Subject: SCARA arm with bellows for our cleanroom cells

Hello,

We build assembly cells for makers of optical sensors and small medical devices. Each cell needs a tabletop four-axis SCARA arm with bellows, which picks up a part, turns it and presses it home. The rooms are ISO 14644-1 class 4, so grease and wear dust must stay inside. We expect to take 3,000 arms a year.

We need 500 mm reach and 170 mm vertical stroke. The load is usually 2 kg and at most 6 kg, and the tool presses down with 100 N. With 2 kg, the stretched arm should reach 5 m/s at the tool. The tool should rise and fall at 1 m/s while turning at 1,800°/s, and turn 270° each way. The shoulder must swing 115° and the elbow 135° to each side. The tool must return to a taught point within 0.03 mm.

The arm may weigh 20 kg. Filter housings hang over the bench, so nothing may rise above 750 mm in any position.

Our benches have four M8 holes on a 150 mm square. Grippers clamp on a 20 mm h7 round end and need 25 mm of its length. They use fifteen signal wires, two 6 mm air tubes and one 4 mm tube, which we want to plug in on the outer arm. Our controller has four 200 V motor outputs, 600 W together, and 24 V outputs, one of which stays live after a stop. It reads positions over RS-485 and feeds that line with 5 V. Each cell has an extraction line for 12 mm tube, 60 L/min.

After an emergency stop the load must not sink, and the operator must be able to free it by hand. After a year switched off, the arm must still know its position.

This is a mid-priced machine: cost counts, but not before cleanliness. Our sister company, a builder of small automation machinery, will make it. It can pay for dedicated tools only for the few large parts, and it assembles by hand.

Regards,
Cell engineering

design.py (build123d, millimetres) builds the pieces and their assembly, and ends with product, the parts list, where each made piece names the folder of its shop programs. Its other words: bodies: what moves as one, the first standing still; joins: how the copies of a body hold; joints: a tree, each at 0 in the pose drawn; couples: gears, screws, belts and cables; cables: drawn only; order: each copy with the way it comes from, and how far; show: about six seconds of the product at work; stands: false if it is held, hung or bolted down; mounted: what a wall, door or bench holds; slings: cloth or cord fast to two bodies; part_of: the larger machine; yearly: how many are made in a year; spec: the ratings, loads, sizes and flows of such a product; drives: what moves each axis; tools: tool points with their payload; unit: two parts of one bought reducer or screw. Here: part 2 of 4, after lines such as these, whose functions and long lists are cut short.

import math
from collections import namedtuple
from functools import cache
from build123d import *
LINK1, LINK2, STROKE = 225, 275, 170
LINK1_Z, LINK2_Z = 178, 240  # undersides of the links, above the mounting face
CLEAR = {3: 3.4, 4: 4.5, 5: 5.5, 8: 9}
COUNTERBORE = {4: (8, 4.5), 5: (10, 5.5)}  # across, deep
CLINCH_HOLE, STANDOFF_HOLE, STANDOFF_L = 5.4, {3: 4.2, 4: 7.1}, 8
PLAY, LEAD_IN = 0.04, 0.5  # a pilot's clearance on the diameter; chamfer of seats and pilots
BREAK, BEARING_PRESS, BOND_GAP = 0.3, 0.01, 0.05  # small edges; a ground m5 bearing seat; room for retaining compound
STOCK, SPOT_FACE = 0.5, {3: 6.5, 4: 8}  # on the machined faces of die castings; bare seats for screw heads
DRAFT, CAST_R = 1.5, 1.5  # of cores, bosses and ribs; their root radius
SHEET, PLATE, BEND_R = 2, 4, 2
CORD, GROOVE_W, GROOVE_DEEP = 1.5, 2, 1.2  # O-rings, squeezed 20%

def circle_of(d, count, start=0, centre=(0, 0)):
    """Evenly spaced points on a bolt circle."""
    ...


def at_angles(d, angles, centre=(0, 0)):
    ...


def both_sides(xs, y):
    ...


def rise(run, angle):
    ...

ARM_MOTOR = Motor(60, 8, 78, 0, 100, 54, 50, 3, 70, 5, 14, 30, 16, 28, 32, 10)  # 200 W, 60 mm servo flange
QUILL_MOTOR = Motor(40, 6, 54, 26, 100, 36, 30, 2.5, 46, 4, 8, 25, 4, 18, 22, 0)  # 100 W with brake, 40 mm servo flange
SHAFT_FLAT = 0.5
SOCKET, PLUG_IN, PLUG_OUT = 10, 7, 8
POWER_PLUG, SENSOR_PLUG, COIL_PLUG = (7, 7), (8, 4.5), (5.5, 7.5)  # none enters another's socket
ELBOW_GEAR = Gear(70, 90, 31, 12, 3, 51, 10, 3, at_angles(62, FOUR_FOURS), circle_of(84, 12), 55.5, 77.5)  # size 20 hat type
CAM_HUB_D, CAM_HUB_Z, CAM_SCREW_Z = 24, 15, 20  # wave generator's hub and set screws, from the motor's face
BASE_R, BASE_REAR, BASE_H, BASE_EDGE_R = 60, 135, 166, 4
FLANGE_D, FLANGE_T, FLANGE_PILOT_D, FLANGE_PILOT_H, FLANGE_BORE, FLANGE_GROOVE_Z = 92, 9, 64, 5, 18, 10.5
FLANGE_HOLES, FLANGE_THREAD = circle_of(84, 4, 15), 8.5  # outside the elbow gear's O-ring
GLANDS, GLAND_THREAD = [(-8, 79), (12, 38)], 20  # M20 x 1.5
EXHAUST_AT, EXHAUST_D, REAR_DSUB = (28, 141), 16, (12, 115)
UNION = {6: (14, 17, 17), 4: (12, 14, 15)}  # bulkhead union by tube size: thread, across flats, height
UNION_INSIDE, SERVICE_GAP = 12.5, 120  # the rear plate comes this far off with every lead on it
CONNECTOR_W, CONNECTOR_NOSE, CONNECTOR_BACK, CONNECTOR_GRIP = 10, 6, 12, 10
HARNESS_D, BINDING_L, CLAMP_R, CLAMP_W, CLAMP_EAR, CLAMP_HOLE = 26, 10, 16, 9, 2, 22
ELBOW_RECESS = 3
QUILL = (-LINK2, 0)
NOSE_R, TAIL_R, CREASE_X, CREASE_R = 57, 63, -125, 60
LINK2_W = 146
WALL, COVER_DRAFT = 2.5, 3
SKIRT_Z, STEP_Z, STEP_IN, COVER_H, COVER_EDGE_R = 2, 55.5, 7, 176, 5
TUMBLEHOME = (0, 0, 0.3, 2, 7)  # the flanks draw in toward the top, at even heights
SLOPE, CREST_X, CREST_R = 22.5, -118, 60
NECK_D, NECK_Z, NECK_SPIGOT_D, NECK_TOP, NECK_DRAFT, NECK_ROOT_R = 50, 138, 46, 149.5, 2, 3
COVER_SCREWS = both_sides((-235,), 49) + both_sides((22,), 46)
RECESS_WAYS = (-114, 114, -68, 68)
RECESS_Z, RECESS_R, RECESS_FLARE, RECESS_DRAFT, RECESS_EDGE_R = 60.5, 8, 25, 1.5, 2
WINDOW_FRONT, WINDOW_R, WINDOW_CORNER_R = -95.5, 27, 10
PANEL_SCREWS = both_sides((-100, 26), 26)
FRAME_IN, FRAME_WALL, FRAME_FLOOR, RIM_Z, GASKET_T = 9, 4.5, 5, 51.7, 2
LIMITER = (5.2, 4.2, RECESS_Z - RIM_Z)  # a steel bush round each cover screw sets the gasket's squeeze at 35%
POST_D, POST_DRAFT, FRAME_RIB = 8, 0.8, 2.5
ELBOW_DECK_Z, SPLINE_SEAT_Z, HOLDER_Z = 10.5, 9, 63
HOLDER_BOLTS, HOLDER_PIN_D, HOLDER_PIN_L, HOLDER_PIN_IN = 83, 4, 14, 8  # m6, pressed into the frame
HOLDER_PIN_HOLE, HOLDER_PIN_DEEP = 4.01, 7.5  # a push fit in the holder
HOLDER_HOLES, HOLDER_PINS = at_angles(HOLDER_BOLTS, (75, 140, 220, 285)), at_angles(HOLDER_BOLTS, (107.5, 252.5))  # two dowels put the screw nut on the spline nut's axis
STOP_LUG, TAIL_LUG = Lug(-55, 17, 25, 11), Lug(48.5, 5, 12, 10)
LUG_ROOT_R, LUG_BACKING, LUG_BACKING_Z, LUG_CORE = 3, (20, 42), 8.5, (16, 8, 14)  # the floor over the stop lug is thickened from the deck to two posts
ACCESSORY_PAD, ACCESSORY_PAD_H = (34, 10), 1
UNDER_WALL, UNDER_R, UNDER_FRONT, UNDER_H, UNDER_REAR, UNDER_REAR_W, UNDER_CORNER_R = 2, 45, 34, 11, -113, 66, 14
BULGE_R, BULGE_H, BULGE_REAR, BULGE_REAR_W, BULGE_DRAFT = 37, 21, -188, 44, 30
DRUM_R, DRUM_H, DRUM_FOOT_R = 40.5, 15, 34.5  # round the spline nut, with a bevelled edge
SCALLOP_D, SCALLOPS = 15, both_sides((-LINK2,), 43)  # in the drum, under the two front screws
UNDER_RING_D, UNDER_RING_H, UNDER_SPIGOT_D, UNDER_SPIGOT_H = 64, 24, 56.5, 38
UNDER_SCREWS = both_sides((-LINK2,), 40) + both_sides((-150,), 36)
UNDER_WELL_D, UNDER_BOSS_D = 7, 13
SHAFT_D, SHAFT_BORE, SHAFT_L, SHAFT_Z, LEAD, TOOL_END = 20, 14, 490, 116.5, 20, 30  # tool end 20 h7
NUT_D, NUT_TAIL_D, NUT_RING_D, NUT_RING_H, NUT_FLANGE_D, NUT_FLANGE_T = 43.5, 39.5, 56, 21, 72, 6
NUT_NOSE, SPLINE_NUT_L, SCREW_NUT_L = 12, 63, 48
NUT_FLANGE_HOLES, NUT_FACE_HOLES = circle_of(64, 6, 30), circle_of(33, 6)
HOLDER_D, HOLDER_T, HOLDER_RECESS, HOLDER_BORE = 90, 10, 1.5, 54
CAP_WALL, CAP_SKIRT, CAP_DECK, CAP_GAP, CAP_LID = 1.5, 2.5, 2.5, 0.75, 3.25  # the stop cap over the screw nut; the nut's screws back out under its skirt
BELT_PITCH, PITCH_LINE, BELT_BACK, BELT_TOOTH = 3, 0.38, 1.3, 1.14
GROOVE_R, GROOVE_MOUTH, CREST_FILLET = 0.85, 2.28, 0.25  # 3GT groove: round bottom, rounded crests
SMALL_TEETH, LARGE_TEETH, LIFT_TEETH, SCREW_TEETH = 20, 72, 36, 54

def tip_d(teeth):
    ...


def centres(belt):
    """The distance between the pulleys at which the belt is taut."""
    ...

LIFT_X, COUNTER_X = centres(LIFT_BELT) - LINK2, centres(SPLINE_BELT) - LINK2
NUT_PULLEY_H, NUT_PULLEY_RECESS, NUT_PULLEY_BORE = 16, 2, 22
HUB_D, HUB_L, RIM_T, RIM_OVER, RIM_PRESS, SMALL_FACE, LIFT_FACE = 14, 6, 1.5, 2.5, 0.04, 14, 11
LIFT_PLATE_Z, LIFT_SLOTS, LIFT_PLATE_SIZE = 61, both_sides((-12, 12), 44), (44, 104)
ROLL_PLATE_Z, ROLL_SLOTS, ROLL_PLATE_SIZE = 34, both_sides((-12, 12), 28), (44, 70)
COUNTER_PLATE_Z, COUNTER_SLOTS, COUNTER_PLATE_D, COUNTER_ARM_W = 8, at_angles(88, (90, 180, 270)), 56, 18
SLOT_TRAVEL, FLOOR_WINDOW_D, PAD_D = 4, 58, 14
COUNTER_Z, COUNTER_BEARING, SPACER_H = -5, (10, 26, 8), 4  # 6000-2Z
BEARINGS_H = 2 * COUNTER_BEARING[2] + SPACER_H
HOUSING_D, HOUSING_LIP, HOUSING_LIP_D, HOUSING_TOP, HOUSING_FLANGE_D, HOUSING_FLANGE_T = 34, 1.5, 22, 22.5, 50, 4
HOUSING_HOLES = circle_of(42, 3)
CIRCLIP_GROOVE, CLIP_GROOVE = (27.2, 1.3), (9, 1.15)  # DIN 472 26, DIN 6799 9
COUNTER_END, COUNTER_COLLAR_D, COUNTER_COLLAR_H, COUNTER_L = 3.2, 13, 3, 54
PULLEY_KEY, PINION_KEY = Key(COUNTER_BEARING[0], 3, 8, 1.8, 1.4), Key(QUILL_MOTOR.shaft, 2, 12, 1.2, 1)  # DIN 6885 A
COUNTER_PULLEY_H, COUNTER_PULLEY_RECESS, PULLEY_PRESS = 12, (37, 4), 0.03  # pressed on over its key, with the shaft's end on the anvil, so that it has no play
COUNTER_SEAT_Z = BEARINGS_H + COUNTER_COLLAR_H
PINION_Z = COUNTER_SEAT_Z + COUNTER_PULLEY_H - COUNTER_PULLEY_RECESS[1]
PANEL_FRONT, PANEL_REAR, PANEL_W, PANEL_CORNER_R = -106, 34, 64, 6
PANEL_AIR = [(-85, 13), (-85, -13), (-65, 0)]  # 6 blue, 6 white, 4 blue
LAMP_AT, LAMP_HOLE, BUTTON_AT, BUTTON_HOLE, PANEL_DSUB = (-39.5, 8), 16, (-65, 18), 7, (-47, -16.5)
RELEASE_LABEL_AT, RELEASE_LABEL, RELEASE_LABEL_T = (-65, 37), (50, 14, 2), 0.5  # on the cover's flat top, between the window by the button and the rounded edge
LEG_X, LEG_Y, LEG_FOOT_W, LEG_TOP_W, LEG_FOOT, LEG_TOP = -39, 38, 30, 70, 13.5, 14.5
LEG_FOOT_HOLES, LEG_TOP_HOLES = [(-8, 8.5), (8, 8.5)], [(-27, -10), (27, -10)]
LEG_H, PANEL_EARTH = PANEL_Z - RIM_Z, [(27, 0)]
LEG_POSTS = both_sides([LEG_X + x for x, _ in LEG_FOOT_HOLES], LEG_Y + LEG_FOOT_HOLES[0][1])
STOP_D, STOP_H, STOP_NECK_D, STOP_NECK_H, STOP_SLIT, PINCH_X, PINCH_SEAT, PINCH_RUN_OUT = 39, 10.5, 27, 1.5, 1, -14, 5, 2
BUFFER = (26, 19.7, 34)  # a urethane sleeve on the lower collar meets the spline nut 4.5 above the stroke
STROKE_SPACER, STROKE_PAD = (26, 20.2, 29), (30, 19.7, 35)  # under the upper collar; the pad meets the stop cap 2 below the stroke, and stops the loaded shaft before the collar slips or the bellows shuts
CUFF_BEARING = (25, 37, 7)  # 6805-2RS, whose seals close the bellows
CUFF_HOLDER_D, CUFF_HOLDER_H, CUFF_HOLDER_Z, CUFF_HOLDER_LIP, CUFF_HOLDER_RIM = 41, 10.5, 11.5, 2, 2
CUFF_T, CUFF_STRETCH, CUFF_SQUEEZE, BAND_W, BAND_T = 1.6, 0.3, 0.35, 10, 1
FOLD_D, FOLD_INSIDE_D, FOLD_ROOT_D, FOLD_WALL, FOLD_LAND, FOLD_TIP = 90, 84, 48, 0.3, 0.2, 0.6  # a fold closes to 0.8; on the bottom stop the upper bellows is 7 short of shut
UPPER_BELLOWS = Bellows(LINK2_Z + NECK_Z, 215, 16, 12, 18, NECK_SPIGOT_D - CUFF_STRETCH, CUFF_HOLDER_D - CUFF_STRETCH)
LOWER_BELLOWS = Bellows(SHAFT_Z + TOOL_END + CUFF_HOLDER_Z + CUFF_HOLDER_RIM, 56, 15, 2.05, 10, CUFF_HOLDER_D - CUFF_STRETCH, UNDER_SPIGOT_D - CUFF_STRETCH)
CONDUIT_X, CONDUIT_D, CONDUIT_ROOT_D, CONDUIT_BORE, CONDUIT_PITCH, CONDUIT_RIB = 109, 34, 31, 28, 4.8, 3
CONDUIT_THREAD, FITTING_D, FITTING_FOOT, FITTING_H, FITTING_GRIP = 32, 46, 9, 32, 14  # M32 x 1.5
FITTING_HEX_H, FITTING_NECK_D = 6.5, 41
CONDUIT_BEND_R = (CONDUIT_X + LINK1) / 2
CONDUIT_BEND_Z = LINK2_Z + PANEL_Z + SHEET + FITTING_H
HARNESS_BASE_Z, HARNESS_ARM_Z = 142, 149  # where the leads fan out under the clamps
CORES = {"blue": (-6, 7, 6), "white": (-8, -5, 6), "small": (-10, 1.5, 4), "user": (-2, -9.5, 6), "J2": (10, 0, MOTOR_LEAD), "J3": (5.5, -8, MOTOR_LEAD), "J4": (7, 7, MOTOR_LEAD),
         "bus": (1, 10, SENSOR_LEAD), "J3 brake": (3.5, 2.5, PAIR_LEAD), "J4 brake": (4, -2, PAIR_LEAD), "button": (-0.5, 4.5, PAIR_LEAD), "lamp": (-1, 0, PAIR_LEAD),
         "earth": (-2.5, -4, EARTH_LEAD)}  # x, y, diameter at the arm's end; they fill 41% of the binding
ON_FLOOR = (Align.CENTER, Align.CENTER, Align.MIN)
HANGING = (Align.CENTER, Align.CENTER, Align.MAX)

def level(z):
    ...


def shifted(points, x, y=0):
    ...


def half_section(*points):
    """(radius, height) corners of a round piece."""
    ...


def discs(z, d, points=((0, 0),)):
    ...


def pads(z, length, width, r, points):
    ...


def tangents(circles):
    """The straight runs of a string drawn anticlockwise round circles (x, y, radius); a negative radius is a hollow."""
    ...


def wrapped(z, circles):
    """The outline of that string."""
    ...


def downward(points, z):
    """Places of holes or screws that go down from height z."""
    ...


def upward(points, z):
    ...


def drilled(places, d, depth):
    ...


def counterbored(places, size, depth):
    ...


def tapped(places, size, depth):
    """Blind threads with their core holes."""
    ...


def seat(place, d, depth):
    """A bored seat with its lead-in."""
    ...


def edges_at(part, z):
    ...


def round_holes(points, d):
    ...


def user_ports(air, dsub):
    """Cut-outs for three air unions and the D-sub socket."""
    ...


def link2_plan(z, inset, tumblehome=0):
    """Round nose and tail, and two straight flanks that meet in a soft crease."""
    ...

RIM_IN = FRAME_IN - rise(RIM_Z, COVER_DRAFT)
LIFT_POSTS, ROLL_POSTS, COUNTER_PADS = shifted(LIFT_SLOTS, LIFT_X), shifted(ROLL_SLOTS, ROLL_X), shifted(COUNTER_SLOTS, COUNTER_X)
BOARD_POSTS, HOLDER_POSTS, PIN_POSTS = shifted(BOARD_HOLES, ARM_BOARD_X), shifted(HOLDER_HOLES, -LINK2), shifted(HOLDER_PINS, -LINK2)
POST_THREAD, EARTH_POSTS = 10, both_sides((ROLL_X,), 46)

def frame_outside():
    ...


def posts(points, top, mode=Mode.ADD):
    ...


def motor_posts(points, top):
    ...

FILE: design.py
@cache
def frame_casting(stock=STOCK):
    """A tray with the seats of the drives; stock lies on the posts and pads that are milled."""
    with BuildPart() as room:
        extrude(link2_plan(RIM_Z, RIM_IN + FRAME_WALL), FRAME_FLOOR - RIM_Z, taper=COVER_DRAFT)
        fillet(edges_at(room, FRAME_FLOOR), CAST_R)
        extrude(discs(ELBOW_DECK_Z + STOCK, FLANGE_D + 3), -ELBOW_DECK_Z, taper=-20, mode=Mode.SUBTRACT)
        extrude(discs(SPLINE_SEAT_Z + STOCK, NUT_FLANGE_D, [QUILL]), -SPLINE_SEAT_Z, taper=-20, mode=Mode.SUBTRACT)
        extrude(pads(LUG_BACKING_Z, *LUG_BACKING, 2, [(STOP_LUG.x, 0)]), -LUG_BACKING_Z, taper=-20, mode=Mode.SUBTRACT)
        for points, top, width in ((LIFT_POSTS + BOARD_POSTS + LEG_POSTS, RIM_Z - 4, FRAME_RIB), (ROLL_POSTS, ROLL_PLATE_Z - 4, FRAME_RIB), (HOLDER_POSTS[::3], RIM_Z - 4, POST_D - 2)):
            for x, y in points:  # a rib ties each post to the wall
                with BuildSketch():
                    with Locations((x, y + math.copysign(20, y))):
                        Rectangle(width + 2 * rise(top, POST_DRAFT), 40)
                extrude(amount=top, taper=POST_DRAFT, mode=Mode.SUBTRACT)
        for x, y in HOLDER_HOLES[1:3] + HOLDER_PINS:
            extrude(wrapped(RIM_Z, [(x - LINK2, y, POST_D / 2 - 1), (2 * x - LINK2, 2 * y, POST_D / 2)]), -RIM_Z, taper=-POST_DRAFT, mode=Mode.SUBTRACT)
        posts(COVER_SCREWS, RIM_Z, Mode.SUBTRACT)
    with BuildPart() as frame:
        add(frame_outside())
        add(room.part, mode=Mode.SUBTRACT)
        posts(HOLDER_POSTS + PIN_POSTS + BOARD_POSTS, HOLDER_Z + stock)
        motor_posts(LIFT_POSTS, LIFT_PLATE_Z + stock)
        motor_posts(ROLL_POSTS, ROLL_PLATE_Z + stock)
        posts(EARTH_POSTS, ROLL_PLATE_Z + stock)
        posts(LEG_POSTS, RIM_Z + stock)
        extrude(discs(1, PAD_D + 2, COUNTER_PADS), COUNTER_PLATE_Z + stock - 1, taper=8)
        extrude(discs(ELBOW_DECK_Z + STOCK, FLANGE_PILOT_D - STOCK), -ELBOW_DECK_Z - STOCK, taper=2 * DRAFT, mode=Mode.SUBTRACT)
        extrude(discs(SPLINE_SEAT_Z + STOCK, NUT_RING_D - STOCK, [QUILL]), -SPLINE_SEAT_Z - STOCK, taper=2 * DRAFT, mode=Mode.SUBTRACT)
        with BuildSketch(level(LUG_BACKING_Z)):
            with Locations((STOP_LUG.x, 0)):
                SlotOverall(*LUG_CORE[:2], rotation=90)
        extrude(amount=-LUG_CORE[2], taper=2 * DRAFT, mode=Mode.SUBTRACT)
        extrude(discs(FRAME_FLOOR, FLOOR_WINDOW_D, [(COUNTER_X, 0)]), -FRAME_FLOOR, taper=5, mode=Mode.SUBTRACT)
    return frame.part


def make_link_2_frame():
    with BuildPart() as frame:
        add(frame_casting(0))
        drilled(downward([(0, 0)], ELBOW_DECK_Z + STOCK), FLANGE_D + 0.5, STOCK)
        drilled(downward([QUILL], SPLINE_SEAT_Z + STOCK), NUT_FLANGE_D + 0.5, STOCK)
        seat(upward([(0, 0)], 0)[0], ELBOW_GEAR.ring_d, ELBOW_RECESS)
        seat(Pos(0, 0, ELBOW_DECK_Z), FLANGE_PILOT_D, ELBOW_DECK_Z)
        seat(Pos(*QUILL, SPLINE_SEAT_Z), NUT_RING_D, SPLINE_SEAT_Z)
        drilled(upward(ELBOW_GEAR.ring_holes, 0), 3, ELBOW_DECK_Z)
        drilled(upward(ELBOW_FLANGE_HOLES, 0), 4, ELBOW_DECK_Z)
        drilled(upward(shifted(NUT_FLANGE_HOLES, -LINK2) + COUNTER_PADS, 0), 4, SPLINE_SEAT_Z)
        tapped(upward(UNDER_SCREWS, 0), 3, UNDER_THREAD)
        tapped(upward(LIFT_POSTS, -ACCESSORY_PAD_H), 4, ACCESSORY_THREAD)
        tapped(downward(HOLDER_POSTS, HOLDER_Z) + downward(LIFT_POSTS, LIFT_PLATE_Z) + downward(ROLL_POSTS + EARTH_POSTS, ROLL_PLATE_Z) + downward(LEG_POSTS + COVER_SCREWS, RIM_Z), 4, POST_THREAD)
        tapped(downward(BOARD_POSTS, HOLDER_Z), 3, POST_THREAD)
        drilled(downward(PIN_POSTS, HOLDER_Z), HOLDER_PIN_D, HOLDER_PIN_IN + 1)
    return frame.part


ELBOW_FLANGE_HOLES = [(-x, y) for x, y in FLANGE_HOLES]  # that flange lies face down
UNDER_THREAD, ACCESSORY_THREAD = 7, 8


def make_cover_gasket():
    with BuildPart() as gasket:
        with BuildSketch(mode=Mode.PRIVATE) as opening:
            add(link2_plan(0, RIM_IN + FRAME_WALL))
            round_holes(COVER_SCREWS, POST_D + 4)
            wall = link2_plan(0, RIM_IN + FRAME_WALL).wire()
            fillet([v for v in opening.vertices(Select.LAST) if wall.distance_to(v) < 0.01], 1.5)
        with BuildSketch():
            add(link2_plan(0, RIM_IN))
            add(opening.sketch, mode=Mode.SUBTRACT)
            round_holes(COVER_SCREWS, LIMITER[0])
        extrude(amount=GASKET_T)
    return gasket.part


@cache
def cover_body(wall):
    """The cover's outside (wall 0) or the room within it."""
    step, top = STEP_Z - wall, COVER_H - wall
    crest = CREST_X + rise(wall, SLOPE / 2)
    heights = [STEP_Z - 5 + k * (COVER_H - STEP_Z + 6) / (len(TUMBLEHOME) - 1) for k in range(len(TUMBLEHOME))]
    with BuildPart() as hood:
        loft([link2_plan(z, STEP_IN + wall + rise(z - STEP_Z, COVER_DRAFT), t) for z, t in zip(heights, TUMBLEHOME)])
        with BuildSketch(Plane.XZ) as sky:
            Polygon((crest - LINK2, top - rise(LINK2, SLOPE)), (crest, top), (2 * TAIL_R, top), (2 * TAIL_R, 2 * top), (crest - LINK2, 2 * top), align=None)
            fillet([v for v in sky.vertices() if abs(v.X - crest) < 0.01], CREST_R - wall)
        extrude(amount=LINK2_W, both=True, mode=Mode.SUBTRACT)
        roof = [f for f in hood.faces() if f.normal_at().Z > 0.8]
        fillet([e for f in roof for e in f.edges() if e.geom_type != GeomType.LINE or abs(e.center().Y) > 1], COVER_EDGE_R - wall)
        for screw, way in zip(COVER_SCREWS, RECESS_WAYS):
            r = RECESS_R + wall + rise(COVER_H + 1 - RECESS_Z, RECESS_DRAFT)
            mouth = (*at_angles(60, [way], screw)[0], r + 30 * math.sin(math.radians(RECESS_FLARE)))
            extrude(wrapped(COVER_H + 1, [(*screw, r), mouth]), RECESS_Z - wall - COVER_H - 1, taper=RECESS_DRAFT, mode=Mode.SUBTRACT)
            if not wall:
                fillet([e for e in hood.edges(Select.NEW) if e.center().Z > RECESS_Z + 1], RECESS_EDGE_R)
    with BuildPart() as cover:
        extrude(link2_plan(SKIRT_Z, wall), step - SKIRT_Z, taper=COVER_DRAFT)
        fillet(edges_at(cover, step), 0.6 if wall else 2)
        add(hood.part)
        extrude(discs(STEP_Z, NECK_D - 2 * wall + 2 * rise(NECK_Z - STEP_Z, NECK_DRAFT), [QUILL]), NECK_Z - wall - STEP_Z, taper=NECK_DRAFT)
        if not wall:
            fillet(cover.edges(Select.NEW), NECK_ROOT_R)
        extrude(discs(NECK_Z - wall, NECK_SPIGOT_D - 2 * wall, [QUILL]), NECK_TOP - NECK_Z + wall, taper=0.6)
    return cover.part


@cache
def cover_room():
    """With the bosses under the screw recesses."""
    with BuildPart() as room:
        add(cover_body(WALL))
        extrude(discs(RECESS_Z - 1, POST_D + 1.5, COVER_SCREWS), STEP_Z - WALL - RECESS_Z + 1, taper=1, mode=Mode.SUBTRACT)
    return room.part


@cache
def cover_openings():
    with BuildPart() as openings:
        corner = (WINDOW_FRONT + WINDOW_CORNER_R, WINDOW_R - WINDOW_CORNER_R)
        extrude(wrapped(COVER_H, [(0, 0, WINDOW_R), (*corner, WINDOW_CORNER_R), (corner[0], -corner[1], WINDOW_CORNER_R)]), -WALL, taper=3)
        extrude(discs(COVER_H, CLEAR[4], PANEL_SCREWS), -WALL)
        extrude(discs(RECESS_Z, LIMITER[0] + 0.8, COVER_SCREWS), STEP_Z - WALL - RECESS_Z, taper=1)
    return openings.part


def make_arm_cover():
    with BuildPart() as cover:
        add(cover_body(0))
        add(cover_room(), mode=Mode.SUBTRACT)
        add(cover_openings(), mode=Mode.SUBTRACT)
    return cover.part


def under_plan(z, r, rear, width, inset):
    x, y, corner = rear - UNDER_CORNER_R, width / 2 - UNDER_CORNER_R, UNDER_CORNER_R - inset
    return wrapped(z, [(*QUILL, r - inset), (x, -y, corner), (x, y, corner)])


@cache
def under_body(wall):
    """The under cover's outside (wall 0) or the room within it."""
    with BuildPart() as cover:
        extrude(under_plan(0, UNDER_R, UNDER_REAR, UNDER_REAR_W, wall), wall - UNDER_H, taper=COVER_DRAFT)
        fillet(edges_at(cover, wall - UNDER_H), 0.6 if wall else 1.5)
        extrude(under_plan(wall - UNDER_H, BULGE_R, BULGE_REAR, BULGE_REAR_W, rise(wall, BULGE_DRAFT)), UNDER_H - BULGE_H, taper=BULGE_DRAFT)
        r, bevel = DRUM_R - wall, rise(wall, 22.5)
        drum = [(0, wall - BULGE_H), (DRUM_FOOT_R - bevel, wall - BULGE_H), (r, bevel - DRUM_H), (r + rise(DRUM_H - UNDER_H, COVER_DRAFT), wall - UNDER_H), (0, wall - UNDER_H)]
        revolve(Pos(*QUILL) * half_section(*drum), Axis(QUILL, (0, 0, 1)))
        split(bisect_by=Plane((wall - LINK2 - UNDER_FRONT, 0, 0), z_dir=(1, 0, rise(1, DRAFT))))
        extrude(discs(wall - BULGE_H, UNDER_RING_D - 2 * wall, [QUILL]), BULGE_H - UNDER_RING_H, taper=COVER_DRAFT)
        extrude(discs(wall - UNDER_RING_H, UNDER_SPIGOT_D - 2 * wall, [QUILL]), UNDER_RING_H - UNDER_SPIGOT_H - wall, taper=0.6)
        extrude(discs(-BULGE_H, SCALLOP_D + 2 * wall, SCALLOPS), BULGE_H - UNDER_H + wall, taper=DRAFT, mode=Mode.SUBTRACT)
        if wall:
            extrude(discs(-BULGE_H, UNDER_WELL_D + 2 * wall + 1, UNDER_SCREWS), BULGE_H, taper=DRAFT, mode=Mode.SUBTRACT)
        else:
            extrude(discs(0, UNDER_BOSS_D, UNDER_SCREWS), -UNDER_H, taper=DRAFT)
            extrude(discs(-BULGE_H, UNDER_WELL_D + 1, UNDER_SCREWS), BULGE_H - UNDER_WALL, taper=DRAFT, mode=Mode.SUBTRACT)
            drilled(downward(UNDER_SCREWS, 0), CLEAR[3], UNDER_WALL)
    return cover.part


def make_under_cover():
    with BuildPart() as cover:
        add(under_body(0))
        add(under_body(UNDER_WALL), mode=Mode.SUBTRACT)
    return cover.part


# ================================================================ Bellows, holders and stop collars
def bellows_lines(b):
    """The outer and the inner line of the half section, from the lower cuff up."""
    land, root = FOLD_LAND / 2, FOLD_ROOT_D / 2
    crests = [b.first + k * b.pitch for k in range(b.folds)]
    low, high = crests[0] - b.pitch / 2 + land, crests[-1] + b.pitch / 2 - land
    outer, inner = [(b.lower_d / 2 + CUFF_T, 0), (b.lower_d / 2 + CUFF_T, low)], [(b.lower_d / 2, 0), (b.lower_d / 2, low + FOLD_WALL)]
    for z in crests:
        outer += [(FOLD_INSIDE_D / 2, z - land - FOLD_WALL), (FOLD_D / 2, z - FOLD_TIP / 2), (FOLD_D / 2, z + FOLD_TIP / 2), (FOLD_INSIDE_D / 2, z + land + FOLD_WALL)]
        inner += [(FOLD_INSIDE_D / 2, z - land), (FOLD_INSIDE_D / 2, z + land)]
        if z != crests[-1]:
            valley = z + b.pitch / 2
            outer += [(root, valley - land), (root, valley + land)]
            inner += [(root - FOLD_WALL, valley - land - FOLD_WALL), (root - FOLD_WALL, valley + land + FOLD_WALL)]
    outer += [(b.upper_d / 2 + CUFF_T, high), (b.upper_d / 2 + CUFF_T, b.length)]
    inner += [(b.upper_d / 2, high - FOLD_WALL), (b.upper_d / 2, b.length)]
    return outer, inner


def bellows(b):
    """A bought disc bellows: rings of antistatic urethane film, welded at their inner and outer edges, with a cuff at each end."""
    outer, inner = bellows_lines(b)
    with BuildPart() as sleeve:
        revolve(half_section(*outer, *reversed(inner)), Axis.Z)
    return sleeve.part


def make_upper_bellows():
    return bellows(UPPER_BELLOWS)


def make_lower_bellows():
    return bellows(LOWER_BELLOWS)


STOP_L = STOP_H + STOP_NECK_H + CUFF_BEARING[2]


def pinch(hand):
    return Pos(PINCH_X, -hand * PINCH_SEAT, STOP_H / 2) * Rot(hand * 90, 0, 0)


def stop_collar_section():
    r, bore, sleeve, c = STOP_D / 2, SHAFT_D / 2, (CUFF_BEARING[0] - BOND_GAP) / 2, LEAD_IN
    return [(bore + c, 0), (r - c, 0), (r, c), (r, STOP_H - c), (r - c, STOP_H), (STOP_NECK_D / 2, STOP_H), (STOP_NECK_D / 2, STOP_H + STOP_NECK_H),
            (sleeve, STOP_H + STOP_NECK_H), (sleeve, STOP_L - c), (sleeve - c, STOP_L), (bore + c, STOP_L), (bore, STOP_L - c), (bore, c)]


def stop_collar(hand):
    """A pinch collar; its sleeve carries the bearing of the bellows holder."""
    r = STOP_D / 2
    with BuildPart() as collar:
        revolve(half_section(*stop_collar_section()), Axis.Z)
        Box(r, STOP_SLIT, STOP_H + STOP_SLIT / 2, align=(Align.MAX, Align.CENTER, Align.MIN), mode=Mode.SUBTRACT)
        with Locations((0, 0, STOP_H)):  # a cross slit frees the jaws from the sleeve
            Box(r, STOP_D, STOP_SLIT, align=(Align.MAX, Align.CENTER, Align.MIN), mode=Mode.SUBTRACT)
        drilled([pinch(hand)], 4, STOP_D)
        drilled([pinch(hand)], CLEAR[4], PINCH_SEAT)
        with BuildSketch(Plane(pinch(hand) * Pos(-PINCH_RUN_OUT / 2, 0))):  # the head's well runs out, to leave no feather edge
            SlotCenterToCenter(PINCH_RUN_OUT, COUNTERBORE[4][0])
        extrude(amount=r, mode=Mode.SUBTRACT)
    return collar.part


def make_lower_stop_collar():
    return stop_collar(1)


def make_upper_stop_collar():
    return stop_collar(-1)


CUFF_SEAT_H = STOP_L - CUFF_HOLDER_Z


def bellows_holder_section():
    r, bore, lip, top, c = CUFF_HOLDER_D / 2, (CUFF_BEARING[1] + BOND_GAP) / 2, BUFFER[0] / 2 + 1, CUFF_HOLDER_H, LEAD_IN
    rim = r + CUFF_T - CUFF_SQUEEZE  # stops the cuff, and the clamp once the cuff is squeezed
    return [(bore + c, 0), (rim, 0), (rim, CUFF_HOLDER_RIM), (r, CUFF_HOLDER_RIM), (r, top - c), (r - c, top), (lip, top), (lip, top - CUFF_HOLDER_LIP), (bore - 2, top - CUFF_HOLDER_LIP),
            (bore - 2, CUFF_SEAT_H), (bore, CUFF_SEAT_H), (bore, c)]


def make_bellows_holder():
    with BuildPart() as holder:
        revolve(half_section(*bellows_holder_section()), Axis.Z)
    return holder.part


# ================================================================ Lift and roll drives
def nut_holder_section():
    r, bore, recess, top, c = HOLDER_D / 2, HOLDER_BORE / 2, NUT_FLANGE_D / 2, HOLDER_T, LEAD_IN
    return [(bore, 0), (r - c, 0), (r, c), (r, top - c), (r - c, top), (recess + c, top), (recess, top - c), (recess, top - HOLDER_RECESS), (bore, top - HOLDER_RECESS)]


def make_nut_holder():
    with BuildPart() as holder:
        revolve(half_section(*nut_holder_section()), Axis.Z)
        drilled(downward(NUT_FLANGE_HOLES, HOLDER_T), 4, HOLDER_T)
        drilled(downward(HOLDER_HOLES, HOLDER_T), CLEAR[4], HOLDER_T)
        drilled(upward(HOLDER_PINS, 0), HOLDER_PIN_HOLE, HOLDER_PIN_DEEP)
    return holder.part


def stop_cap_section():
    """Origin on the still outer ring of the screw nut's bearing."""
    seat_r, relief, tail, bore, c = (NUT_RING_D + BOND_GAP) / 2, NUT_D / 2 + CAP_GAP, NUT_TAIL_D / 2 + CAP_GAP, NUT_PULLEY_BORE / 2, LEAD_IN
    roof = SCREW_NUT_L - NUT_NOSE - NUT_RING_H + CAP_GAP
    skirt, neck, top = NUT_RING_D / 2 + CAP_WALL, tail + CAP_WALL, roof + CAP_LID
    return [(seat_r + c, -CAP_SKIRT), (skirt, -CAP_SKIRT), (skirt, CAP_DECK - 2 * c), (skirt - 2 * c, CAP_DECK), (neck, CAP_DECK), (neck, top - c), (neck - c, top), (bore, top),
            (bore, roof), (tail, roof), (tail, CAP_GAP), (relief, CAP_GAP), (relief, 0), (seat_r, 0), (seat_r, c - CAP_SKIRT)]


def make_stop_cap():
    """The lift's bottom stop: it keeps the pad off the turning nut."""
    with BuildPart() as cap:
        revolve(half_section(*stop_cap_section()), Axis.Z)
    return cap.part


def make_stroke_spacer():
    return ring(*STROKE_SPACER)


@cache
def toothed(z, teeth):
    """The section of 3GT pulley bar."""
    bottom, crest = tip_d(teeth) - 2 * (BELT_TOOTH - GROOVE_R), tip_d(teeth) - 2 * CREST_FILLET
    half = math.degrees(GROOVE_MOUTH / crest)
    grooves = zip(circle_of(crest, teeth, -half), circle_of(bottom, teeth), circle_of(crest, teeth, half))
    return wrapped(z, [c for before, middle, after in grooves for c in ((*before, CREST_FILLET), (*middle, -GROOVE_R), (*after, CREST_FILLET))])


def nut_pulley(teeth):
    """Centred on a nut's nose and screwed to its face, which lies at z = 0."""
    with BuildPart() as pulley:
        extrude(toothed(-NUT_PULLEY_RECESS, teeth), NUT_PULLEY_H)
        seat(upward([(0, 0)], -NUT_PULLEY_RECESS)[0], NUT_D, NUT_PULLEY_RECESS)
        drilled(upward([(0, 0)], 0), NUT_PULLEY_BORE, NUT_PULLEY_H)
        counterbored(downward(NUT_FACE_HOLES, NUT_PULLEY_H - NUT_PULLEY_RECESS), 4, NUT_PULLEY_H)
    return pulley.part


def make_spline_pulley():
    return nut_pulley(LARGE_TEETH)


def make_screw_pulley():
    return nut_pulley(SCREW_TEETH)


def set_screw_places(r, z):
    """Two set screws at a right angle, each over a flat of the shaft."""
    return [Rot(0, 0, angle) * Pos(r, 0, z) * Rot(0, 90, 0) for angle in (-135, 135)]


def hub_screw_z(face):
    return 2 * RIM_T + face + HUB_L / 2


def hub_pulley(teeth, face):
    """A spigot at each end of the teeth takes a rim."""
    length = 2 * RIM_T + face + HUB_L
    with BuildPart() as pulley:
        Cylinder((HUB_D + RIM_PRESS) / 2, length, align=ON_FLOOR)
        extrude(toothed(RIM_T, teeth), face)
        drilled([Pos(0, 0, length)], QUILL_MOTOR.shaft, length)
        chamfer(edges_at(pulley, 0) + edges_at(pulley, length), BREAK)
        drilled(set_screw_places(HUB_D, hub_screw_z(face)), 3, HUB_D - 2)
    return pulley.part


SMALL_L = 2 * RIM_T + SMALL_FACE + HUB_L


def keyway_to(key):
    return key.shaft / 2 + key.keyway


def make_small_pulley():
    with BuildPart() as pulley:
        add(hub_pulley(SMALL_TEETH, SMALL_FACE))
        Box(keyway_to(PINION_KEY), PINION_KEY.width, SMALL_L, align=(Align.MIN, Align.CENTER, Align.MIN), mode=Mode.SUBTRACT)
    return pulley.part


def make_lift_pulley():
    return hub_pulley(LIFT_TEETH, LIFT_FACE)


def ring_section(outer, inner, height, c=BREAK):
    r, bore = outer / 2, inner / 2
    return [(bore + c, 0), (r - c, 0), (r, c), (r, height - c), (r - c, height), (bore + c, height), (bore, height - c), (bore, c)]


def ring(outer, inner, height, c=BREAK):
    with BuildPart() as part:
        revolve(half_section(*dict.fromkeys(ring_section(outer, inner, height, c))), Axis.Z)
    return part.part


def rim_d(teeth):
    return round(tip_d(teeth) + 2 * RIM_OVER)


def make_small_pulley_rim():
    return ring(rim_d(SMALL_TEETH), HUB_D, RIM_T, 0)


def make_lift_pulley_rim():
    return ring(rim_d(LIFT_TEETH), HUB_D, RIM_T, 0)


def make_counter_pulley():
    with BuildPart() as pulley:
        extrude(toothed(0, LARGE_TEETH), COUNTER_PULLEY_H)
        drilled(upward([(0, 0)], 0), *COUNTER_PULLEY_RECESS)
        seat(upward([(0, 0)], COUNTER_PULLEY_RECESS[1])[0], COUNTER_BEARING[0], COUNTER_PULLEY_H)
        Box(keyway_to(PULLEY_KEY), PULLEY_KEY.width, COUNTER_PULLEY_H, align=(Align.MIN, Align.CENTER, Align.MIN), mode=Mode.SUBTRACT)
    return pulley.part

KEYSEATS = {key: (key.shaft / 2 - key.seat, 0, z) for key, z in ((PULLEY_KEY, COUNTER_SEAT_Z + PULLEY_KEY.length / 2), (PINION_KEY, PINION_Z + RIM_T + SMALL_FACE / 2))}  # middle of the floor
COUNTER_FLAT_L, JOURNAL_D, PULLEY_SEAT_D = 8, COUNTER_BEARING[0] + BEARING_PRESS, COUNTER_BEARING[0] + PULLEY_PRESS


def countershaft_section():
    journal, collar, tip, c = JOURNAL_D / 2, COUNTER_COLLAR_D / 2, (QUILL_MOTOR.shaft - PLAY / 2) / 2, BREAK
    hub, step = PULLEY_SEAT_D / 2, PINION_Z - 0.2
    return [(0, -COUNTER_END), (journal - c, -COUNTER_END), (journal, c - COUNTER_END), (journal, -CLIP_GROOVE[1]), (CLIP_GROOVE[0] / 2, -CLIP_GROOVE[1]),
            (CLIP_GROOVE[0] / 2, 0), (journal, 0), (journal, BEARINGS_H), (collar, BEARINGS_H), (collar, COUNTER_SEAT_Z), (hub, COUNTER_SEAT_Z),
            (hub, step - c), (hub - c, step), (tip, step), (tip, COUNTER_L - c), (tip - c, COUNTER_L), (0, COUNTER_L)]


def make_countershaft():
    with BuildPart() as shaft:
        revolve(half_section(*countershaft_section()), Axis.Z)
        for key, (floor, y, z) in KEYSEATS.items():
            with BuildSketch(Plane.YZ.offset(floor)):
                with Locations((y, z)):
                    SlotOverall(key.length, key.width, rotation=90)
            extrude(amount=key.width, mode=Mode.SUBTRACT)
        with Locations(*set_screw_places(QUILL_MOTOR.shaft / 2 - SHAFT_FLAT, COUNTER_L - COUNTER_FLAT_L / 2)):
            Box(COUNTER_FLAT_L, QUILL_MOTOR.shaft, 1, align=ON_FLOOR, mode=Mode.SUBTRACT)
    return shaft.part


HOUSING_SEAT_Z = COUNTER_PLATE_Z - COUNTER_Z


def countershaft_housing_section():
    r, bore, flange, under, c = (HOUSING_D - PLAY) / 2, COUNTER_BEARING[1] / 2, HOUSING_FLANGE_D / 2, HOUSING_SEAT_Z - HOUSING_FLANGE_T, LEAD_IN
    groove, groove_top = CIRCLIP_GROOVE[0] / 2, BEARINGS_H + CIRCLIP_GROOVE[1]
    return [(HOUSING_LIP_D / 2, -HOUSING_LIP), (r - c, -HOUSING_LIP), (r, c - HOUSING_LIP), (r, under), (flange, under), (flange, HOUSING_SEAT_Z), (r, HOUSING_SEAT_Z),
            (r, HOUSING_TOP - c), (r - c, HOUSING_TOP), (bore + c, HOUSING_TOP), (bore, HOUSING_TOP - c), (bore, groove_top), (groove, groove_top),
            (groove, BEARINGS_H), (bore, BEARINGS_H), (bore, 0), (HOUSING_LIP_D / 2, 0)]


def make_countershaft_housing():
    with BuildPart() as housing:
        revolve(half_section(*countershaft_housing_section()), Axis.Z)
        drilled(downward(HOUSING_HOLES, HOUSING_SEAT_Z), CLEAR[3], HOUSING_FLANGE_T)
    return housing.part


SPACER_D = COUNTER_BEARING[1] - 0.1


def make_bearing_spacer():
    return ring(SPACER_D, HOUSING_LIP_D, SPACER_H)


def tension_slots(points):
    with Locations(*points):
        SlotCenterToCenter(SLOT_TRAVEL, CLEAR[4], mode=Mode.SUBTRACT)


def make_countershaft_plate():
    with BuildPart() as plate:
        with BuildSketch() as outline:
            Circle(COUNTER_PLATE_D / 2)
            for x, y in COUNTER_SLOTS:
                SlotCenterPoint((x / 2, y / 2), (x, y), COUNTER_ARM_W)
            fillet([v for v in outline.vertices() if abs(math.hypot(v.X, v.Y) - COUNTER_PLATE_D / 2) < 0.01 and abs(v.Y) > 1], PLATE)
            tension_slots(COUNTER_SLOTS)
            round_holes([(0, 0)], HOUSING_D + 0.2)
            round_holes(HOUSING_HOLES, 3)
        extrude(amount=PLATE)
    return plate.part


def motor_holes(motor):
    return circle_of(motor.bolts, 4, 45)


def motor_plate(size, slots):
    with BuildPart() as plate:
        with BuildSketch():
            RectangleRounded(*size, PLATE)
            tension_slots(slots)
            round_holes([(0, 0)], QUILL_MOTOR.pilot + 0.2)
            round_holes(motor_holes(QUILL_MOTOR), QUILL_MOTOR.screw)
        extrude(amount=PLATE)
    return plate.part


def make_lift_motor_plate():
    return motor_plate(LIFT_PLATE_SIZE, LIFT_SLOTS)


def make_roll_motor_plate():
    return motor_plate(ROLL_PLATE_SIZE, ROLL_SLOTS)


# ================================================================ Top panel
PANEL_LEG_HOLES = both_sides([LEG_X + x for x, _ in LEG_TOP_HOLES], LEG_Y + LEG_TOP_HOLES[0][1])


def make_top_panel():
    with BuildPart() as panel:
        with BuildSketch():
            with Locations((PANEL_FRONT, 0)):
                RectangleRounded(PANEL_REAR - PANEL_FRONT, PANEL_W, PANEL_CORNER_R, align=(Align.MIN, Align.CENTER))
            round_holes([(0, 0)], CONDUIT_THREAD + 0.3)
            round_holes([LAMP_AT], LAMP_HOLE + 0.3)
            round_holes([BUTTON_AT], BUTTON_HOLE + 0.3)
            round_holes(PANEL_SCREWS, CLINCH_HOLE)
            round_holes(PANEL_LEG_HOLES + PANEL_EARTH, 3)
            user_ports(PANEL_AIR, PANEL_DSUB)
        extrude(amount=SHEET)
    return panel.part


LEG_STRAIGHT = 14  # the web keeps its width this far from each end
LEG_CLAMP_HOLE = (-CLAMP_HOLE - LEG_X, HARNESS_ARM_Z + BINDING_L / 2 - RIM_Z)
LEG_CLAMP_PLACE = Pos(LEG_CLAMP_HOLE[0], 0, LEG_CLAMP_HOLE[1]) * Rot(-90, 0, 0)
PILLAR_L = LEG_Y - SHEET - CLAMP_R


def make_panel_leg():
    """A Z of sheet: the foot points out (+y), the top flange in."""
    with BuildPart() as leg:
        with BuildSketch(Plane.YZ) as section:
            Polygon((LEG_FOOT, 0), (LEG_FOOT, SHEET), (0, SHEET), (0, LEG_H), (-LEG_TOP, LEG_H), (-LEG_TOP, LEG_H - SHEET), (-SHEET, LEG_H - SHEET), (-SHEET, 0), align=None)
            for corners, radius in ((((0, SHEET), (-SHEET, LEG_H - SHEET)), BEND_R), (((-SHEET, 0), (0, LEG_H)), BEND_R + SHEET)):
                fillet([section.vertices().sort_by_distance(corner)[0] for corner in corners], radius)
        extrude(amount=LEG_TOP_W, both=True)
        with BuildSketch(Plane.XZ):
            side = [(LEG_FOOT_W / 2, 0), (LEG_FOOT_W / 2, LEG_STRAIGHT), (LEG_TOP_W / 2, LEG_H - LEG_STRAIGHT), (LEG_TOP_W / 2, LEG_H)]
            Polygon(*side, *[(-x, z) for x, z in reversed(side)], align=None)
        extrude(amount=LEG_TOP_W, both=True, mode=Mode.INTERSECT)
        drilled(downward(LEG_FOOT_HOLES, SHEET), CLEAR[4], SHEET)
        drilled(downward(LEG_TOP_HOLES, LEG_H), CLEAR[3], SHEET)
        drilled([LEG_CLAMP_PLACE], CLEAR[4], SHEET)
    return leg.part


# ================================================================ Bought: servo motors; shaft toward -z
MOTOR_BEARING_W, MOTOR_END_WALL, RUNNING_GAP = 8, 2, 0.05


def motor_sockets(m):
    """Mouths of the power socket, which opens to the rear, and of the sensor socket, which opens to the front."""
    x = (m.frame + SOCKET) / 2
    return [Pos(x, m.stagger, m.body - 20), Pos(x, 0, m.length - 4 - SOCKET) * Rot(180, 0, 0)]


def coil_socket(m):
    """Mouth of the brake's socket, on the far side from the other two."""
    return Rot(0, 0, 180) * Pos((m.frame + SOCKET) / 2, 0, m.body + m.brake / 2)


def keyed(size):
    with BuildSketch() as outline:
        Rectangle(*size)
        chamfer(outline.vertices().sort_by_distance(size)[0], 2)
    return outline.sketch


def socket_at(place, size):
    with Locations(place * Pos(-2, 0, 0)):
        Box(SOCKET + 4, SOCKET, SOCKET, align=HANGING)
    extrude(place * keyed(size), -PLUG_IN, mode=Mode.SUBTRACT)


def motor_bearing_z(m):
    return [MOTOR_END_WALL, m.body - MOTOR_END_WALL - MOTOR_BEARING_W]


def motor_frame(m, z):
    """The square frame, relieved at the corners for the screw heads."""
    with BuildSketch(level(z)) as outline:
        Rectangle(m.frame, m.frame)
        with Locations(*circle_of(m.bolts + 12, 4, 45)):
            RectangleRounded(2 * m.screw + 9, 2 * m.screw + 9, m.screw, mode=Mode.SUBTRACT)
    return outline.sketch


def make_stator(m):
    with BuildPart() as stator:
        with BuildSketch() as flange:
            Rectangle(m.frame, m.frame)
            chamfer(flange.vertices(), m.frame / 30)
            round_holes(motor_holes(m), CLEAR[m.screw])
        extrude(amount=m.ear)
        extrude(motor_frame(m, 0), m.body)
        Cylinder((m.pilot - PLAY) / 2, m.pilot_h, align=HANGING)
        socket_at(motor_sockets(m)[0], POWER_PLUG)
        drilled([Pos(0, 0, m.body - MOTOR_END_WALL)], m.bearing, m.body - 2 * MOTOR_END_WALL)
        drilled([Pos(0, 0, m.body)], m.shaft + 1, m.length)
    return stator.part


def make_rotor(m):
    front, rear = motor_bearing_z(m)
    front, rear, r = front + MOTOR_BEARING_W + RUNNING_GAP, rear - RUNNING_GAP, m.shaft / 2
    with BuildPart() as rotor:
        revolve(half_section((0, -m.shaft_l), (r - LEAD_IN, -m.shaft_l), (r, LEAD_IN - m.shaft_l), (r, front), (r + 2, front), (r + 2, front + 3), (m.rotor / 2, front + 3),
                             (m.rotor / 2, rear - 3), (r + 2, rear - 3), (r + 2, rear), (r, rear), (r, m.length - 6), (0, m.length - 6)), Axis.Z)
        with Locations(*set_screw_places(r - SHAFT_FLAT, -m.shaft_l / 2 - m.flat_from)):
            Box(m.shaft_l, m.shaft, 1, align=ON_FLOOR, mode=Mode.SUBTRACT)
    return rotor.part


def make_motor_bearing(m):
    return ring(m.bearing, m.shaft + RUNNING_GAP, MOTOR_BEARING_W)


def make_brake(m):
    with BuildPart() as brake:
        extrude(motor_frame(m, m.body), m.brake)
        socket_at(coil_socket(m), COIL_PLUG)
        drilled([Pos(0, 0, m.length)], m.shaft + 1, m.length)
    return brake.part


def make_resolver(m):
    with BuildPart() as resolver:
        extrude(discs(m.body + m.brake, m.cap), m.length - m.body - m.brake)
        chamfer(edges_at(resolver, m.length), 2)
        socket_at(motor_sockets(m)[1], SENSOR_PLUG)
        drilled([Pos(0, 0, m.length - 5)], m.shaft + 1, m.length)
    return resolver.part


def make_motor_plug(size):
    with BuildPart() as plug:
        extrude(keyed(tuple(side + PLAY for side in size)), -PLUG_IN)
        Box(SOCKET - 1, SOCKET - 1, PLUG_OUT, align=ON_FLOOR)
    return plug.part


# ================================================================ Bought: strain wave gears; origin on the circular spline's face
def raceway(g, gap):
    """The V of the crossed roller bearing, from below."""
    r, mid = g.spline_d / 2 + gap, (g.ring_z + g.height - g.brim) / 2
    return [(r, mid - 3), (r - 3, mid), (r, mid + 3)]


def face_groove(z, d, way):
    with BuildSketch(level(z)) as groove:
        Circle((d + GROOVE_W) / 2)
        Circle((d - GROOVE_W) / 2, mode=Mode.SUBTRACT)
    extrude(groove.sketch, way * GROOVE_DEEP, mode=Mode.SUBTRACT)


def make_circular_spline(g):
    teeth, top = g.cup_d / 2 + 0.1, g.height - g.brim - 1
    with BuildPart() as spline:
        revolve(half_section((teeth, 0), (g.spline_d / 2 - BREAK, 0), (g.spline_d / 2, BREAK), *raceway(g, 0), (g.spline_d / 2, top), (teeth + 2, top), (teeth + 2, g.teeth_h + 1), (teeth, g.teeth_h + 1)), Axis.Z)
        drilled(upward(g.spline_holes, 0), g.screw, g.teeth_h + 1)
        face_groove(0, g.spline_seal, 1)
    return spline.part


def make_bearing_ring(g, hole):
    lip, top = g.spline_d / 2 + RUNNING_GAP, g.height - g.brim
    with BuildPart() as outer:
        revolve(half_section((g.ring_d / 2, g.ring_z), (g.ring_d / 2, top), (lip, top), *reversed(raceway(g, RUNNING_GAP)), (lip, g.ring_z)), Axis.Z)
        drilled(downward(g.ring_holes, top), hole, top)
    return outer.part


CUP_WALL = 0.7


def make_flexspline(g):
    cup, under, hem = g.cup_d / 2, g.height - g.brim, g.ring_seal / 2 - 2
    with BuildPart() as hat:
        revolve(half_section((cup - CUP_WALL, 1), (cup, 1), (cup, under), (g.ring_d / 2, under), (g.ring_d / 2, g.height - 1), (g.ring_d / 2 - 1, g.height), (hem, g.height),
                             (hem, under + CUP_WALL), (cup - CUP_WALL, under + CUP_WALL)), Axis.Z)
        drilled(downward(g.ring_holes, g.height), CLEAR[g.screw], g.brim)
        face_groove(g.height, g.ring_seal, -1)
    return hat.part


def make_wave_generator(g, cam_z):
    """Origin on the motor's face, as the motor flange has it."""
    with BuildPart() as cam:
        extrude(discs(CAM_HUB_Z, CAM_HUB_D), cam_z - CAM_HUB_Z)
        extrude(discs(cam_z, g.cup_d - 2 * (CUP_WALL + RUNNING_GAP)), g.teeth_h - 2)
        drilled(upward([(0, 0)], 0), ARM_MOTOR.shaft, cam_z + g.teeth_h)
        drilled(set_screw_places(CAM_HUB_D / 2, CAM_SCREW_Z), 4, CAM_HUB_D / 4)
    return cam.part


# ================================================================ Bought: ball screw spline; a nut's origin is the face for its pulley
BALL_D, BALL_CIRCLE, SCREW_START = 3, SHAFT_D + 1, 165
SPLINE_ROWS = circle_of(BALL_CIRCLE, 4, 45)


def make_shaft():
    """Helix and spline grooves run out at the top end, by which the shaft enters its nuts."""
    with BuildPart() as turn:
        with BuildLine():
            Helix(LEAD, LEAD, BALL_CIRCLE / 2)
        with BuildSketch(Plane.XZ):
            with Locations((BALL_CIRCLE / 2, 0)):
                Circle(BALL_D / 2 + 0.2)
        sweep(is_frenet=True)
    with BuildPart() as shaft:
        add(ring(SHAFT_D, SHAFT_BORE, SHAFT_L, LEAD_IN))
        for k in range(math.ceil((SHAFT_L - SCREW_START) / LEAD)):
            add(Pos(0, 0, SCREW_START + k * LEAD) * Rot(0, 0, 90) * turn.part, mode=Mode.SUBTRACT)
        extrude(discs(TOOL_END + STOP_L + 2, BALL_D, SPLINE_ROWS), SHAFT_L, mode=Mode.SUBTRACT)
        with Locations((1 - SHAFT_D / 2, 0, 10)):  # tool flat
            Box(2, SHAFT_D, 10, align=(Align.MAX, Align.CENTER, Align.MIN), mode=Mode.SUBTRACT)
        with Locations(Pos(0, SHAFT_D / 2, 15) * Rot(-90, 0, 0)):  # conical mark
            Cone(0.2, 1.5, 1.3, align=HANGING, mode=Mode.SUBTRACT)
    return shaft.part


def nut_races(gap):
    r = NUT_D / 2 + gap
    return [p for z in (NUT_NOSE + 5, NUT_NOSE + NUT_RING_H - 5) for p in ((r, z - 2), (r - 2, z), (r, z + 2))]


def make_nut(length, splined):
    bore, shoulder = SHAFT_D / 2 + RUNNING_GAP / 2, NUT_NOSE + NUT_RING_H
    with BuildPart() as nut:
        revolve(half_section((bore, 0), (NUT_D / 2 - BREAK, 0), (NUT_D / 2, BREAK), *nut_races(0), (NUT_D / 2, shoulder),
                             (NUT_TAIL_D / 2, shoulder), (NUT_TAIL_D / 2, length), (bore, length)), Axis.Z)
        if splined:  # rows of balls in the shaft's grooves
            extrude(discs(5, BALL_D - RUNNING_GAP, SPLINE_ROWS), length - 10)
        drilled(upward(NUT_FACE_HOLES, 0), 4, 9)
    return nut.part


def make_nut_bearing():
    lip, r, top = NUT_D / 2 + RUNNING_GAP, NUT_RING_D / 2, NUT_NOSE + NUT_RING_H
    with BuildPart() as outer:
        revolve(half_section((NUT_FLANGE_D / 2 - BREAK, NUT_NOSE), (NUT_FLANGE_D / 2, NUT_NOSE + BREAK), (NUT_FLANGE_D / 2, NUT_NOSE + NUT_FLANGE_T),
                             (r, NUT_NOSE + NUT_FLANGE_T), (r, top), (lip, top), *reversed(nut_races(RUNNING_GAP)), (lip, NUT_NOSE)), Axis.Z)
        drilled(upward(NUT_FLANGE_HOLES, NUT_NOSE), CLEAR[4], NUT_FLANGE_T)
    return outer.part


def make_belt(belt):  # teeth on the free runs only
    wheels = [(0, 0, tip_d(belt.large) / 2), (centres(belt), 0, tip_d(belt.small) / 2)]
    with BuildPart() as loop:
        with BuildSketch():
            add(wrapped(0, [(x, y, r + BELT_BACK) for x, y, r in wheels]))
            add(wrapped(0, wheels), mode=Mode.SUBTRACT)
            for start, end in tangents(wheels):
                with Locations(*[start + (end - start).normalized() * k * BELT_PITCH for k in range(3, int((end - start).length / BELT_PITCH) - 2)]):
                    SlotOverall(2 * BELT_TOOTH, 2 * GROOVE_R, rotation=90 + math.degrees(math.atan2(end.Y - start.Y, end.X - start.X)))
        extrude(amount=belt.width)
    return loop.part


# ================================================================ Bought: conduit, fittings, electrical parts
CONDUIT_FOOT_Z = BASE_H + FITTING_H - FITTING_GRIP
CONDUIT_AXIS = Axis((-CONDUIT_BEND_R, 0, 0), (0, -1, 0))


def hoop(section, rising, falling):
    """Origin where the bend starts, above the base."""
    with BuildPart() as tube:
        revolve(section, CONDUIT_AXIS, 180)
        extrude(section, -rising)
        extrude(section.rotate(CONDUIT_AXIS, 180), falling)
    return tube.part


def make_conduit():
    rising, count = CONDUIT_BEND_Z - CONDUIT_FOOT_Z, round(math.pi * CONDUIT_BEND_R / CONDUIT_PITCH)
    places = [Pos(0, 0, -k * CONDUIT_PITCH) for k in range(1, int(rising / CONDUIT_PITCH) + 1)]
    places += [Pos(-CONDUIT_BEND_R, 0) * Rot(0, -180 * k / count, 0) * Pos(CONDUIT_BEND_R, 0) for k in range(count + 1)]
    places += [Pos(-2 * CONDUIT_BEND_R, 0, -k * CONDUIT_PITCH) for k in (1, 2)]
    with BuildSketch() as wall:
        Circle(CONDUIT_ROOT_D / 2)
        Circle(CONDUIT_BORE / 2, mode=Mode.SUBTRACT)
    with BuildPart() as conduit:
        add(hoop(wall.sketch, rising, FITTING_GRIP))
        rib = ring(CONDUIT_D, CONDUIT_ROOT_D - 1, CONDUIT_RIB, 0)
        with Locations(*[p * Pos(0, 0, -CONDUIT_RIB / 2) for p in places]):
            add(rib)
    return conduit.part


def make_harness():
    """The cables and tubes lie loose in the conduit and twist along all of it. They are bound only at the two clamps, and run on unbroken to their plugs."""
    rising, falling = CONDUIT_BEND_Z - HARNESS_BASE_Z, CONDUIT_BEND_Z - LINK2_Z - HARNESS_ARM_Z
    with BuildSketch() as cores:
        for x, y, d in CORES.values():
            with Locations((-x, y)):
                Circle(d / 2)
    with BuildPart() as harness:
        add(hoop(cores.sketch, rising, falling))
        for x, end_z in ((0, -rising), (-2 * CONDUIT_BEND_R, -falling)):
            extrude(discs(end_z, HARNESS_D, [(x, 0)]), BINDING_L)
    return harness.part


def make_harness_clamp():
    """A cushioned P-clip; origin under its screw hole."""
    with BuildPart() as clamp:
        with BuildSketch(Plane.XZ):
            with Locations((CLAMP_HOLE, CLAMP_R)):
                Circle(CLAMP_R)
            with Locations((CLAMP_HOLE, 0)):
                Rectangle(CLAMP_HOLE + 6, CLAMP_EAR, align=(Align.MAX, Align.MIN))
            round_holes([(CLAMP_HOLE, CLAMP_R)], HARNESS_D - 0.4)
        extrude(amount=CLAMP_W / 2, both=True)
        drilled([Pos(0, 0, CLAMP_EAR)], CLEAR[4], CLAMP_EAR)
    return clamp.part


def connector_nose(c, play=0):
    return keyed((CONNECTOR_W - 2.4 + play, c.length - 2.4 + play))


def make_panel_socket(c):
    """It is pushed through the bracket from behind, up to its flange, and two barbs spring out."""
    with BuildPart() as socket:
        with Locations((0, 0, -CONNECTOR_BACK)):
            Box(CONNECTOR_W, c.length, CONNECTOR_BACK + CONNECTOR_NOSE, align=ON_FLOOR)
        with Locations((0, 0, -SHEET)):
            Box(CONNECTOR_W, c.length + 6, SHEET, align=HANGING)
        with BuildSketch(Plane.YZ):
            Trapezoid(c.length + 1.2, 3, 75, align=(Align.CENTER, Align.MIN))
        extrude(amount=2, both=True)
        extrude(Pos(0, 0, CONNECTOR_NOSE) * connector_nose(c), -PLUG_IN, mode=Mode.SUBTRACT)
    return socket.part


def make_cable_plug(c):
    with BuildPart() as plug:
        extrude(connector_nose(c, PLAY), -PLUG_IN)
        Box(CONNECTOR_W, c.length, CONNECTOR_GRIP, align=ON_FLOOR)
    return plug.part


def swivel_stem(gap):
    return [(17 + gap, 3 - gap), (17 + gap, 6 + gap), (16 + gap, 6 + gap)]


FITTING_THREAD_L = 9


def make_conduit_socket():
    r, bore = FITTING_NECK_D / 2, CONDUIT_BORE / 2
    with BuildPart() as socket:
        extrude(hexagon(0, FITTING_D), FITTING_HEX_H)
        drilled([Pos(0, 0, FITTING_HEX_H)], FITTING_NECK_D - 1, FITTING_HEX_H)
        revolve(half_section((bore, -FITTING_THREAD_L), (CONDUIT_THREAD / 2, -FITTING_THREAD_L), (CONDUIT_THREAD / 2, 0), (r, 0), (r, FITTING_FOOT),
                             (16 + RUNNING_GAP, FITTING_FOOT), *reversed(swivel_stem(RUNNING_GAP)), (bore, 3 - RUNNING_GAP)), Axis.Z)
    return socket.part


def make_conduit_nut():
    r, bore, skirt, floor = FITTING_D / 2, CONDUIT_BORE / 2, FITTING_FOOT + 0.5, FITTING_H - FITTING_GRIP
    with BuildPart() as nut:
        revolve(half_section((bore, 3), *swivel_stem(0), (16, skirt), (r, skirt), (r, FITTING_H - 4), (r - 3.5, FITTING_H), (CONDUIT_D / 2, FITTING_H),
                             (CONDUIT_D / 2, floor), (bore, floor)), Axis.Z)
        extrude(discs(skirt, 3.5, circle_of(FITTING_D + 1, 16, 11)), FITTING_H, mode=Mode.SUBTRACT)
    return nut.part


def hexagon(z, flats):
    with BuildSketch(level(z)) as outline:
        RegularPolygon(flats / 2, 6, major_radius=False, rotation=30)
    return outline.sketch


def make_lock_nut(thread, flats, height):
    with BuildPart() as nut:
        extrude(hexagon(0, flats), height)
        drilled([Pos(0, 0, height)], thread, height)
    return nut.part


GLAND_H, GLAND_BORE, PANEL_THREAD_L = 29, 12, 9


def make_gland():
    with BuildPart() as gland:
        extrude(hexagon(0, 26.5), 5)
        extrude(discs(5, 26), GLAND_H - 5)
        fillet(edges_at(gland, GLAND_H), 5)
        extrude(hexagon(7, 26.5), 13)
        Cylinder(GLAND_THREAD / 2, PANEL_THREAD_L, align=HANGING)
        drilled([Pos(0, 0, GLAND_H)], GLAND_BORE, 2 * GLAND_H)
    return gland.part


SLEEVE_H = 7


def make_union(tube):
    thread, flats, height = UNION[tube]
    with BuildPart() as union:
        extrude(discs(-UNION_INSIDE, thread), UNION_INSIDE + height - SLEEVE_H)
        extrude(hexagon(-SHEET, flats), -4)
        drilled([Pos(0, 0, height)], tube, 2 * height)
        drilled([Pos(0, 0, height - SLEEVE_H)], tube + 2, 4)
    return union.part


def make_release_sleeve(tube):
    r, bore = UNION[tube][0] / 2 - 0.5, tube / 2
    with BuildPart() as sleeve:
        revolve(half_section((bore, -4), (bore + 1, -4), (bore + 1, 0), (r, 0), (r, 2), (bore + 1, 3), (bore + 1, 4.5), (r, 4.5), (r, SLEEVE_H - 0.5), (r - 0.5, SLEEVE_H), (bore, SLEEVE_H)), Axis.Z)
    return sleeve.part


def make_exhaust_port():
    with BuildPart() as port:
        extrude(hexagon(0, 18), 2)
        Cylinder(7.5, 19, align=ON_FLOOR)
        Cylinder(EXHAUST_D / 2, PANEL_THREAD_L, align=HANGING)
        drilled([Pos(0, 0, 19)], 12, 30)
    return port.part


LAMP_INSIDE, BEZEL_D, BEZEL_H, DOME_D, DOME_SKIRT = 12, 28, 11, 25, 6


def make_lamp():
    with BuildPart() as lamp:
        Cylinder(BEZEL_D / 2, BEZEL_H, align=ON_FLOOR)
        Cylinder(LAMP_HOLE / 2, LAMP_INSIDE, align=HANGING)
        drilled([Pos(0, 0, BEZEL_H)], DOME_D, DOME_SKIRT)
    return lamp.part


def make_lamp_dome():
    with BuildPart() as dome:
        with Locations((0, 0, BEZEL_H)):
            Sphere(DOME_D / 2, arc_size1=0, align=ON_FLOOR)
            Cylinder(DOME_D / 2, DOME_SKIRT, align=HANGING)
    return dome.part


def make_release_button():
    with BuildPart() as button:
        Cylinder(5.5, 3, align=ON_FLOOR)
        Cylinder(3.5, 6, align=ON_FLOOR)
        Cylinder(BUTTON_HOLE / 2, LAMP_INSIDE, align=HANGING)
    return button.part


def make_release_label():
    with BuildPart() as label:
        extrude(pads(0, *RELEASE_LABEL, [(0, 0)]), RELEASE_LABEL_T)
    return label.part
